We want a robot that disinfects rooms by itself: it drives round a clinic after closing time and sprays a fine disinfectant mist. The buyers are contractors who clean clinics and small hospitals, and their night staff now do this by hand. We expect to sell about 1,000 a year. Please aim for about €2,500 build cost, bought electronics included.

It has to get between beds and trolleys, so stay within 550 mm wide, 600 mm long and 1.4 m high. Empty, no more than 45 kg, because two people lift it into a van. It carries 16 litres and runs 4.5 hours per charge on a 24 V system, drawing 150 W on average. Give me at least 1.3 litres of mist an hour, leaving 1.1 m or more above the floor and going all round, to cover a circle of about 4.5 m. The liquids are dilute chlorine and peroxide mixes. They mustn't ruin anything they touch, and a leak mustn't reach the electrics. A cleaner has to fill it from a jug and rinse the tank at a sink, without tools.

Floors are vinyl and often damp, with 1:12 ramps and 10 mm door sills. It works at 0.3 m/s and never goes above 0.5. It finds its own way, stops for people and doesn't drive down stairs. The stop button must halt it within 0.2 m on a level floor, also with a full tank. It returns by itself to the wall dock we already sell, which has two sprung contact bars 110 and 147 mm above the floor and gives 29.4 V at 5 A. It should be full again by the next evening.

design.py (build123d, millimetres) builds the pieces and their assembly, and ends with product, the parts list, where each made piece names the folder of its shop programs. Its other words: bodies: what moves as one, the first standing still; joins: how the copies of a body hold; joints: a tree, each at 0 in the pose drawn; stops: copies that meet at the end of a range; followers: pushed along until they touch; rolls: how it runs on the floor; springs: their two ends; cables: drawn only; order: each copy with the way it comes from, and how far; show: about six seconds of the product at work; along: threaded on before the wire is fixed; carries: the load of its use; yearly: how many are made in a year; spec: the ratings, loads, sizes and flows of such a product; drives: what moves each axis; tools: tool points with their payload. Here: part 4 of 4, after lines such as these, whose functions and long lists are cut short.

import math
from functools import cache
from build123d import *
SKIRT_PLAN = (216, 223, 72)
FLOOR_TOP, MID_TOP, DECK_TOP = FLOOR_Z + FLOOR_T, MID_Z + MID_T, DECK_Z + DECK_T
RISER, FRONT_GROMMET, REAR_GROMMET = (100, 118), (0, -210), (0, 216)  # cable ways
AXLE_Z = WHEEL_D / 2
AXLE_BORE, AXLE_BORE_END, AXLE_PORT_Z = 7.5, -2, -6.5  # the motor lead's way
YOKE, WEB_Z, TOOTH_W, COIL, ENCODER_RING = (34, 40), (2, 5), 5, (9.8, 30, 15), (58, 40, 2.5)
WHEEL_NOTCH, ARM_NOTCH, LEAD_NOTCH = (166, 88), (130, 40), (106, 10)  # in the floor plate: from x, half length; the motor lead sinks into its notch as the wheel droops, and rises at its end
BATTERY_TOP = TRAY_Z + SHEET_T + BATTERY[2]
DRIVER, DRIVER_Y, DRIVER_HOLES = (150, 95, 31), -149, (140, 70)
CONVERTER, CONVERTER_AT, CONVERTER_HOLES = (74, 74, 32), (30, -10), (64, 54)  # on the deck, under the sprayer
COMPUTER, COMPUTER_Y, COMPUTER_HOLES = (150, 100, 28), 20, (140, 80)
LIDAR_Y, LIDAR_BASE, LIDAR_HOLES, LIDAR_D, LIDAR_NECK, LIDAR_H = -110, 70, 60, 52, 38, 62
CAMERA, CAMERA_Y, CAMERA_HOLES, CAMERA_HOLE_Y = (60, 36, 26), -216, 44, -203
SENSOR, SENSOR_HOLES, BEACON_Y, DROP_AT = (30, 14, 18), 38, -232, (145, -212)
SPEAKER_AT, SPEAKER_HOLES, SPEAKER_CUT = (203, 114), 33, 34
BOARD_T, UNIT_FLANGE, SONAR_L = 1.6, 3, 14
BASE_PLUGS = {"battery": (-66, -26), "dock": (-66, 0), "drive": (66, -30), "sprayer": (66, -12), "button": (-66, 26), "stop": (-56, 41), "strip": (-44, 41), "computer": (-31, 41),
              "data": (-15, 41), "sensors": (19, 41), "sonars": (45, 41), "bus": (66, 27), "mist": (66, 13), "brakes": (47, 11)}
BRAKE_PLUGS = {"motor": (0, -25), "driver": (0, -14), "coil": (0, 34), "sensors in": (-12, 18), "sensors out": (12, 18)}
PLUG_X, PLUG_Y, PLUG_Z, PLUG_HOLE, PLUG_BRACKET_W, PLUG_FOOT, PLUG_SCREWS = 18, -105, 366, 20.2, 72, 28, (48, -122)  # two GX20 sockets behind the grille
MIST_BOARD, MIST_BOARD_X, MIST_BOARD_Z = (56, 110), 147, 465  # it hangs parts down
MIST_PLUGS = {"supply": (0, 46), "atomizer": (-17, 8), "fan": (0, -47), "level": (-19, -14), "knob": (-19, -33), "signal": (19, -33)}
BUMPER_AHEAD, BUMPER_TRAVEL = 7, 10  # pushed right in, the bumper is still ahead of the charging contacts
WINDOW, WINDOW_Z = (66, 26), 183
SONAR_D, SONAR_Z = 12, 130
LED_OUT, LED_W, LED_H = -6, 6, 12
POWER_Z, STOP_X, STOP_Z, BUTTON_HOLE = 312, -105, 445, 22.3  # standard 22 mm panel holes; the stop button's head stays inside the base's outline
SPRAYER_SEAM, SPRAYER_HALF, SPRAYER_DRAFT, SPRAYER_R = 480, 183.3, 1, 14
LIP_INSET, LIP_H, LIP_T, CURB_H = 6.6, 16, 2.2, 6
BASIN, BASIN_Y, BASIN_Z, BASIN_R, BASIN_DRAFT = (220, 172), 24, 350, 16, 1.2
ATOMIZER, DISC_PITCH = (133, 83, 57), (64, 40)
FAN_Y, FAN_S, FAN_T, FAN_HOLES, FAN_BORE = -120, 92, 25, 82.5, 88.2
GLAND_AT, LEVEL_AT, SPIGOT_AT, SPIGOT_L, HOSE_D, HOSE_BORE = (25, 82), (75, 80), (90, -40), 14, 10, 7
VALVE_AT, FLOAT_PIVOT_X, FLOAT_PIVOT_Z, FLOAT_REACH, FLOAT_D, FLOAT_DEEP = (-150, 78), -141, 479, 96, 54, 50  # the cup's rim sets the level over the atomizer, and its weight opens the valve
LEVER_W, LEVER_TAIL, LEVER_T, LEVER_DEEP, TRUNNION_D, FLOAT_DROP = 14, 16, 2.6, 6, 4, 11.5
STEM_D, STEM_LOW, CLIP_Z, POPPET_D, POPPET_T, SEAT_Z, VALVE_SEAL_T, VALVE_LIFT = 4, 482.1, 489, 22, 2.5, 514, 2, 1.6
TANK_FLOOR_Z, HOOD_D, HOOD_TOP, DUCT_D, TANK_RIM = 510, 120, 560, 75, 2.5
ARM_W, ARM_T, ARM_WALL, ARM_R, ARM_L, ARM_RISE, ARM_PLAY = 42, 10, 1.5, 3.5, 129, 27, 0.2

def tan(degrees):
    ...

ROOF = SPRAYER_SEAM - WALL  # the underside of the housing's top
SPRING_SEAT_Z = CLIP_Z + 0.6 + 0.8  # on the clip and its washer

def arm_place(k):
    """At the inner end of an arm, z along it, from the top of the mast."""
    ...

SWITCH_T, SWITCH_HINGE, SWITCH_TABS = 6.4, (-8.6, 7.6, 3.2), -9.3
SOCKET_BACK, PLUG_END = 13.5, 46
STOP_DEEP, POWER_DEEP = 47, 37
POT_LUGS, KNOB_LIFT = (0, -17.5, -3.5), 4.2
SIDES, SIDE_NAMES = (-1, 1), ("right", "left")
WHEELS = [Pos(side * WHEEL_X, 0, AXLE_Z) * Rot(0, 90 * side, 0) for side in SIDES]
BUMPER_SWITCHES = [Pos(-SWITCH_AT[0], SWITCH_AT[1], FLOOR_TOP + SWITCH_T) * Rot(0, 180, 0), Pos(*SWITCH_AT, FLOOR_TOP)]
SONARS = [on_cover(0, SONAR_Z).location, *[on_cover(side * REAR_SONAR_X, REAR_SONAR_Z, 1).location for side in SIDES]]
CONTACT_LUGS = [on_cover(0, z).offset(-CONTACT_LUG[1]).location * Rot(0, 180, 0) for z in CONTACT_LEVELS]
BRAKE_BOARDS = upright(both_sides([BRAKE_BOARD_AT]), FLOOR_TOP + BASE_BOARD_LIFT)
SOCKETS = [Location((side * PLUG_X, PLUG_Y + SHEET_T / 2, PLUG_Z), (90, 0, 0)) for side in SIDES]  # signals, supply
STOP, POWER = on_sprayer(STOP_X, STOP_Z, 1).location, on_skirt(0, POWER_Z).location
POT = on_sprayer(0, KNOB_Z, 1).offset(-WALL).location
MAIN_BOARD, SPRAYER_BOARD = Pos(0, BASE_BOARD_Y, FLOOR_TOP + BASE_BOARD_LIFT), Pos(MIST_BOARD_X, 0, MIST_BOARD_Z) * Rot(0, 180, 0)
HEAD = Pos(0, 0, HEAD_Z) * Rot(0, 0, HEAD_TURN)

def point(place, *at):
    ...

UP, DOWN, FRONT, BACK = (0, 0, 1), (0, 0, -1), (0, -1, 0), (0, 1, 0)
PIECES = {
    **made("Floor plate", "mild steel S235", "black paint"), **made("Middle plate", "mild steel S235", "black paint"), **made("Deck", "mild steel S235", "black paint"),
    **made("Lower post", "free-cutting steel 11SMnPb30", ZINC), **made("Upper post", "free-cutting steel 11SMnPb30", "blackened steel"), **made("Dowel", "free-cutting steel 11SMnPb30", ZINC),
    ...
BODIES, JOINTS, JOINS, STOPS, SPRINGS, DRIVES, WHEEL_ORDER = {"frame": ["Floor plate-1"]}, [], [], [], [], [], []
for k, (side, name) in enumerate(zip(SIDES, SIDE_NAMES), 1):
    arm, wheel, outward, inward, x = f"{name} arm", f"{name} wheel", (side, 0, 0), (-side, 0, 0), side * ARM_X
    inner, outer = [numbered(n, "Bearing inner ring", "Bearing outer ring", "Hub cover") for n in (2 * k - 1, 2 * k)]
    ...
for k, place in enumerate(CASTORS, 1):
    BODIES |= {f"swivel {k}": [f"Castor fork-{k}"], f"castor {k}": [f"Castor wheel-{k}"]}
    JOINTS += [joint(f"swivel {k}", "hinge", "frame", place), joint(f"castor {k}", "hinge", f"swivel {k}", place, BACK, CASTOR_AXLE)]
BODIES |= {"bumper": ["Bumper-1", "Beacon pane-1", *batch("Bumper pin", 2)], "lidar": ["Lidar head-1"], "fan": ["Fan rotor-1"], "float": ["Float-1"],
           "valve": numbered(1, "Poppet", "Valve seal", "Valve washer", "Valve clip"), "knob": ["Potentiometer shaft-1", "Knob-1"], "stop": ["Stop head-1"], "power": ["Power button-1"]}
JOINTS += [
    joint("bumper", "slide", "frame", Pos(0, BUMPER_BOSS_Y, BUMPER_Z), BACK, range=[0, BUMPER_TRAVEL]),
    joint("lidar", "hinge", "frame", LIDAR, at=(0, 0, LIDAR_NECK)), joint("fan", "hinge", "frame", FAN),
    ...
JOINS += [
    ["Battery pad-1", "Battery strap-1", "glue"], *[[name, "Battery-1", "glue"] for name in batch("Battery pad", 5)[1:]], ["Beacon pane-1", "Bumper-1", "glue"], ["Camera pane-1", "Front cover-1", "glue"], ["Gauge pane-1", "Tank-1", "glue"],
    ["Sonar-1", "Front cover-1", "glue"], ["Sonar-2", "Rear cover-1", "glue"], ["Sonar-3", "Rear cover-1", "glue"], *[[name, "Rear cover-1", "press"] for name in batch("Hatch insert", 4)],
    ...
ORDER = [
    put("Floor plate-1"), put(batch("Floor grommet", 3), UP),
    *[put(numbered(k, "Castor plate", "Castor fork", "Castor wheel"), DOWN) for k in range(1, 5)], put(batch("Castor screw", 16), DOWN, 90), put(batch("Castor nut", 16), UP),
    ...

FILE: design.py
def cable(d, *corners, finish="black rubber", starts_on="frame"):
    """A cable along straight runs, its bends 3.5 diameters in radius; a motor's cable starts on its swing arm."""
    corners = [Vector(*corner) for corner in corners]
    ways = [(b - a).normalized() for a, b in zip(corners, corners[1:])]
    through = [(corners[0], ways[0])]
    for corner, a, b in zip(corners[1:], ways, ways[1:]):
        back = 3.5 * d * tan(a.get_angle(b) / 2)
        through += [(corner - a * back, a), (corner + b * back, b)]
    through.append((corners[-1], ways[-1]))
    bodies = [starts_on] * (2 if d > 2 else len(through)) + ["frame"] * len(through)
    return {"d": d, "finish": finish, "through": [[body, [round(v, 2) for v in at], [round(v, 3) for v in way]] for body, (at, way) in zip(bodies, through)]}


def pair(*corners):
    """Two single cores side by side."""
    last = len(corners) - 1
    return [cable(1.4, *[(x + off, y + off, z + off * (0 < n < last)) for n, (x, y, z) in enumerate(corners)], finish=finish) for off, finish in ((-0.7, RED), (0.7, "black rubber"))]


def to_plug(name, lane, dx=0, dy=0):
    """The last two corners of a cable that drops from its lane into a socket of the base board."""
    x, y, z = point(MAIN_BOARD, *BASE_PLUGS[name], BOARD_T)
    return (x + dx, y + dy, lane), (x + dx, y + dy, z)


def to_mist_plug(name, lane):
    x, y, z = point(SPRAYER_BOARD, *MIST_PLUGS[name], BOARD_T)
    return (x, y, lane), (x, y, z)


def to_brake_plug(k, name, lane):
    x, y, z = point(BRAKE_BOARDS[k], *BRAKE_PLUGS[name], BOARD_T)
    return (x, y, lane), (x, y, z)


def sensor_branch(k, phases, sensors, lane=108):
    """The corners of the sensor cores, from where they leave a motor's cable to their own socket."""
    start, corner, end = to_brake_plug(k, phases, lane)[0], *to_brake_plug(k, sensors, lane)
    return start, (corner[0], start[1] + 7, lane), corner, end


def to_socket(k, dx, lane):
    """The last three corners of a cable that rises from its lane into the back of a socket on the plug bracket."""
    x, y, z = point(SOCKETS[k], dx, 0, -SOCKET_BACK)
    return (x, y + 18, lane), (x, y + 18, z), (x, y, z)


def from_plug(k, dx):
    return point(SOCKETS[k], dx, 0, PLUG_END), point(SOCKETS[k], dx, 0, PLUG_END + 18)


def riser(side, dx, dy, low, high):
    return [(side * RISER[0] + dx, RISER[1] + dy, z) for z in (low, high)]


def floor_lead(k, pin, *under):
    """The corners of a sensor's lead, from under the floor through the front grommet to the base board."""
    x, y = FRONT_GROMMET[0] + 4 * k, FRONT_GROMMET[1]
    return *under, (x, y, 48 if k else under[-1][2]), (x, y, 153), *to_plug("sensors", 153, 2.5 * pin)


DRIVER_TOP, PORT_Z, RED, GREY = FLOOR_TOP + DRIVER[2], MID_TOP + COMPUTER[2] / 2, "red rubber", "grey rubber"
COMPUTER_FRONT, COMPUTER_BACK = COMPUTER_Y - COMPUTER[1] / 2, COMPUTER_Y + COMPUTER[1] / 2
CONVERTER_IN, CONVERTER_OUT = [(PLUG_X, CONVERTER_AT[1] + end * CONVERTER[1] / 2, DECK_TOP + 14) for end in (1, -1)]
DOCK_WIRES = [point(place, 16, 0, 2.5) for place in CONTACT_LUGS]
HUB_LEADS = [([(0, -1.5, AXLE_PORT_Z - 9), (0, -1.5, AXLE_PORT_Z + 1.5), (0, sum(ENCODER_RING[:2]) / 4 - 3, AXLE_PORT_Z + 1.5)], GREY),  # encoder, then the three phases
             *[([(dx, dz, AXLE_PORT_Z - 9), (dx, dz, AXLE_PORT_Z - dz), (dx, 17, AXLE_PORT_Z - dz), (x, 24, -13.5), (end, y, -13.5)], finish)
               for dx, dz, x, end, y, finish in ((-2, 0, -24, -31, 26, RED), (2, 0, 12, 23.5, 33, "blue rubber"), (0, 0.6, -12, -23.5, 33, "yellow rubber"))]]
SONAR_BACKS = [point(place, 0, 0, -SONAR_L) for place in SONARS]

CABLES = [
    cable(8, (BASE_PLUGS["battery"][0], 50, BATTERY_TOP + 6), (BASE_PLUGS["battery"][0], 50, 182), *to_plug("battery", 182), finish=RED),  # 2 x 2.5 mm2
    *[cable(3, at, (x, *at[1:]), (x, -200, at[2]), (x, -110, 158), (x, 154 + dy, 158), *to_plug("dock", lane, 0, dy), finish=finish)
      for at, x, dy, lane, finish in zip(DOCK_WIRES, (-50, -44), (-2.5, 2.5), (140, 140), (RED, "black rubber"))],
    cable(8, (50, -120, DRIVER_TOP), (50, -120, 160), *to_plug("drive", 160), finish=RED),  # 2 x 2.5 mm2
    cable(4, (30, -120, DRIVER_TOP), (30, -120, 168), (54, 160, 168), *to_plug("bus", 168), finish=GREY),
    *[cable(6, point(at, 0, 0, AXLE_PORT_Z - 9), (side * LEAD_NOTCH[0], 0, AXLE_Z), (side * LEAD_NOTCH[0], 0, 135), *to_brake_plug(k, "motor", 135), starts_on=f"{name} arm")
      for k, (at, side, name) in enumerate(zip(WHEELS, SIDES, SIDE_NAMES))],
    *[cable(6, *to_brake_plug(k, "driver", 172)[::-1], (side * 58, -175, 172), (side * 58, -175, DRIVER_TOP)) for k, side in enumerate(SIDES)],
    *[cable(3, *sensor_branch(k, *plugs), finish=GREY) for k in range(2) for plugs in (("motor", "sensors in"), ("driver", "sensors out"))],
    *[cable(3, *to_plug("brakes", 128, 2.5 * side)[::-1], (side * 40 + 20, 108, 128), *to_brake_plug(k, "coil", 128), finish="yellow rubber") for k, side in enumerate(SIDES)],
    *[cable(2, *[point(at, *corner) for corner in corners], starts_on=f"{name} arm", finish=finish) for at, name in zip(WHEELS, SIDE_NAMES) for corners, finish in HUB_LEADS],
    *[cable(4, (BASE_PLUGS[name][0], COMPUTER_BACK, PORT_Z), (BASE_PLUGS[name][0], 110, PORT_Z), (BASE_PLUGS[name][0], 110, 178), *to_plug(name, 178), finish=finish) for name, finish in (("computer", RED), ("data", GREY))],
    cable(4, (0, LIDAR_Y + LIDAR_D / 2, PORT_Z), (0, COMPUTER_FRONT, PORT_Z)),
    cable(4, (10, CAMERA_Y + CAMERA[1] / 2, WINDOW_Z), (10, -172, WINDOW_Z), (10, -172, PORT_Z), (52, -172, PORT_Z), (52, COMPUTER_FRONT, PORT_Z)),

    *pair((*SPEAKER_AT, FLOOR_TOP + 19), (*SPEAKER_AT, 187), (125, 40, 187), (125, 40, PORT_Z), (COMPUTER_HOLES[0] / 2 - 6.5, 40, PORT_Z)),
    cable(2.4, *floor_lead(0, 0, (0, BEACON_Y + SENSOR[1] / 2, 57)), finish=GREY),
    *[cable(1.2, point(at, dx, SWITCH_TABS, SWITCH_T / 2), (x, y, z), (x, y, lane), (side * 62, -108, lane), *to_plug("sensors", lane, side * pin))
      for side, at in zip(SIDES, BUMPER_SWITCHES) for dx, lane, pin in ((-8, 150, 2.5), (0.8, 151.5, 5)) for x, y, z in [point(at, dx, -16, SWITCH_T / 2)]],
    *[cable(2.4, *floor_lead(side, 3 * side, (side * (DROP_AT[0] - SENSOR[0] / 2), -209, 61.5), (side * 35, -209, 61.5)), finish=GREY) for side in SIDES],
    *[cable(2.4, (side * (DROP_AT[0] - SENSOR[0] / 2), 209, 61.5), (side * 35, 209, 61.5), (4 * side, REAR_GROMMET[1], 48), (4 * side, REAR_GROMMET[1], 120), *to_plug("sensors", 120, 2.5 * side, 4), finish=GREY)
      for side in SIDES],
    cable(2, SONAR_BACKS[0], (0, -218, SONAR_Z), (40, -218, SONAR_Z), (40, -190, 153), *to_plug("sonars", 153, -5), finish=GREY),
    *[cable(2, at, (at[0], y, at[2]), *to_plug("sonars", at[2], dx), finish=GREY) for at, y, dx in zip(SONAR_BACKS[1:], (210, 216), (0, 5))],
    cable(4, *to_plug("stop", 176)[::-1], *riser(-1, 4, -2.5, 176, 314), *to_socket(0, -2.2, 314), finish="yellow rubber"),
    cable(4, *from_plug(0, -2.2), (-60, -169, PLUG_Z), (-135, -110, PLUG_Z), (-135, 95, PLUG_Z), (STOP_X, 122, PLUG_Z), point(STOP, 0, 5, -STOP_DEEP - 15), point(STOP, 0, 5, -STOP_DEEP), finish="yellow rubber"),
    cable(4, *to_plug("button", 168)[::-1], *riser(-1, -4, -2.5, 168, 326), (-25, 130, 326), point(POWER, 0, 0, -POWER_DEEP - 25), point(POWER, 0, 0, -POWER_DEEP)),
    cable(4, *to_plug("strip", 184)[::-1], *riser(-1, 0, 4.5, 184, 314), (-60, 150, 314), (-42, 185, DECK_TOP + LED_H / 2), (-42, SKIRT_PLAN[1] + LED_OUT - LED_W, DECK_TOP + LED_H / 2), finish="blue rubber"),
    cable(5, *to_plug("sprayer", 168)[::-1], *riser(1, 2, -3, 168, 317), (60, 85, 300), (CONVERTER_IN[0], 55, CONVERTER_IN[2]), CONVERTER_IN, finish=RED),
    cable(5, CONVERTER_OUT, *to_socket(1, 0, CONVERTER_OUT[2]), finish=RED),
    cable(5, *from_plug(1, 0), (70, -168, PLUG_Z), (MIST_BOARD_X, -85, PLUG_Z), *to_mist_plug("supply", PLUG_Z), finish=RED),
    cable(4, *to_plug("mist", 182)[::-1], *riser(1, -2, 3.5, 182, 314), (0, 115, 314), *to_socket(0, 2.2, 314), finish=GREY),
    cable(4, *from_plug(0, 2.2), (-16, -168, 405), (128, -85, 405), *to_mist_plug("signal", 405), finish=GREY),
    cable(5, (GLAND_AT[0], ATOMIZER[1] / 2, 393), (*GLAND_AT, 393), (*GLAND_AT, 320), *to_mist_plug("atomizer", 320)),
    *pair((*LEVEL_AT, BASIN_Z - 12), (*LEVEL_AT, 329), *to_mist_plug("level", 329)),
    *pair((FAN_S / 2 - 0.6, FAN_Y, ROOF - 2), (60, FAN_Y, ROOF - 2), (110, -100, 436), *to_mist_plug("fan", 436)),
    cable(4, point(POT, *POT_LUGS), point(POT, 0, -40, POT_LUGS[2]), (142, 100, 375), *to_mist_plug("knob", 375), finish=GREY),
]

product = {
    "name": "Autonomous disinfection spraying robot",
    "yearly": 1000,
    "pieces": PIECES,
    "bodies": BODIES,
    "joins": JOINS,
    "joints": JOINTS,
    "stops": STOPS + [{"joint": "bumper", "at": BUMPER_TRAVEL, "between": ["Bumper-1", "Front cover-1"]}, {"joint": "bumper", "at": 0, "between": ["Bumper-1", "Tab spacer-1"]}],
    "springs": SPRINGS + [{"copy": "Valve spring-1", "from": ["valve", [*VALVE_AT, SPRING_SEAT_Z]], "to": ["frame", [*VALVE_AT, TANK_FLOOR_Z]]}],
    "followers": [{"joint": "valve", "between": ["Poppet-1", "Float-1"], "toward": -1},
                  *[{"joint": f"{name} switch", "between": [f"Switch lever-{k}", "Bumper-1"], "toward": -1} for k, name in enumerate(SIDE_NAMES, 1)]],
    "drives": DRIVES + [{"joint": "lidar", "by": ["Lidar base-1", "Lidar head-1"], "rated": 0.005, "peak": 0.01, "speed": 3600},
                        {"joint": "fan", "by": ["Fan frame-1", "Fan rotor-1"], "rated": 0.005, "peak": 0.01, "speed": 16800}],
    "rolls": {"along": list(FRONT), "wheels": [[f"{name} wheel", f"Tyre-{k}"] for k, name in enumerate(SIDE_NAMES, 1)] + [[f"castor {k}", f"Castor wheel-{k}"] for k in range(1, 5)]},
    "tools": [{"on": "Tank floor-1", "at": [0, 0, 590], "payload_kg": 16}],
    "carries": [{"on": ["Tank floor-1"], "newtons": 160}],
    # Rails: battery 25.2 V (29.4 V full), 25 A fuse; the dock feeds it 5 A through a 7.5 A fuse and a MOSFET that acts as a diode with hardly any drop, so the contacts are dead until docked.
    #   Logic at battery voltage, 3 A fuse, through the power button: a 12 V 3 A converter for the computer with its lidar, camera and loudspeaker (23 W, 1.9 A),
    #   a 5 V 1 A converter of its own for the controller and sensors, 24 V 0.3 A to the LED strip.
    #   Drive at battery voltage, 17 A, through the 30 A relay, whose coil lies in series with the stop button: motor driver (XT30) and, by a 7.5 A fuse, the converter (XT30).
    #   It is precharged from the stop loop through a 22 ohm PTC. The controller reads it back, closes the relay once it is up, and sees a welded contact.
    #   Sprayer 24 V, 4.3 A, held steady by the converter whatever the battery's charge. The LED strip is pulsed down when the battery is above 24 V.
    # Motors: each has 6 A rated and 10 A peak from its channel of the motor driver; phases, Hall sensors, thermistor and encoder share one cable through the axle, and pass the wheel's brake board.
    # Stop: the coil of each brake board's relay lies in the stop loop too. When the stop button, the power button, a fuse or the battery's cut-out drops it,
    #   it takes two phases off the driver and shorts all three. The wheels then brake with 160 N per m/s: 0.12 m from 0.5 m/s, to which the controller limits travel.
    #   Like other hub wheels they have no holding brake: left unpowered on a 1:12 ramp, the full robot creeps at 0.2 m/s.
    # Base board: RS-485 to the motor driver, serial to computer and mist board; inputs for 2 bumper switches (closed at rest), 4 drop sensors, beacon receiver, 3 sonars and the stop button's second contact.
    # Computer: lidar and camera by USB, loudspeaker from its amplifier.
    # Sprayer: a GX20-2 plug for its supply; a GX20-7 plug for the mist board's serial link and the stop button, so the drives are off while it is unplugged.
    # Mist board: atomizer 4.2 A by a MOSFET whose gate drive passes the level switch, fan 0.12 A by a second one; input for the knob.
    "cables": CABLES,
    "order": ORDER,
    "show": [{"light": True, "seconds": 0.5}, {"move": {"knob": 150, "lidar": 360}, "seconds": 1},
             {"move": {"roll": 700, "lidar": 2160, "fan": 2880, "float": FLOAT_DROP}, "seconds": 2.5}, {"move": {"roll": 0, "lidar": 3600, "fan": 5040, "float": 0}, "seconds": 2}],
    "spec": {"grams": 40000,
             "size": [494, 517, 1260], "volts": 24, "watts": 150, "run_hours": 4.5,
             "flows": [{"of": "water", "bar": 0.015, "in": [VALVE_AT[0] + POPPET_D, VALVE_AT[1], SEAT_Z + 5], "out": [VALVE_AT[0] + POPPET_D / 2, VALVE_AT[1], TANK_FLOOR_Z - 4],
                        "open": {"float": FLOAT_DROP}, "shut": {"float": 0}, "bore": 1.5},
                       {"of": "air", "bar": 0.0005, "in": [0, FAN_Y, SPRAYER_SEAM + CURB_H], "out": point(HEAD * arm_place(0), 0, 0, ARM_L - 5), "bore": 6}]},
}
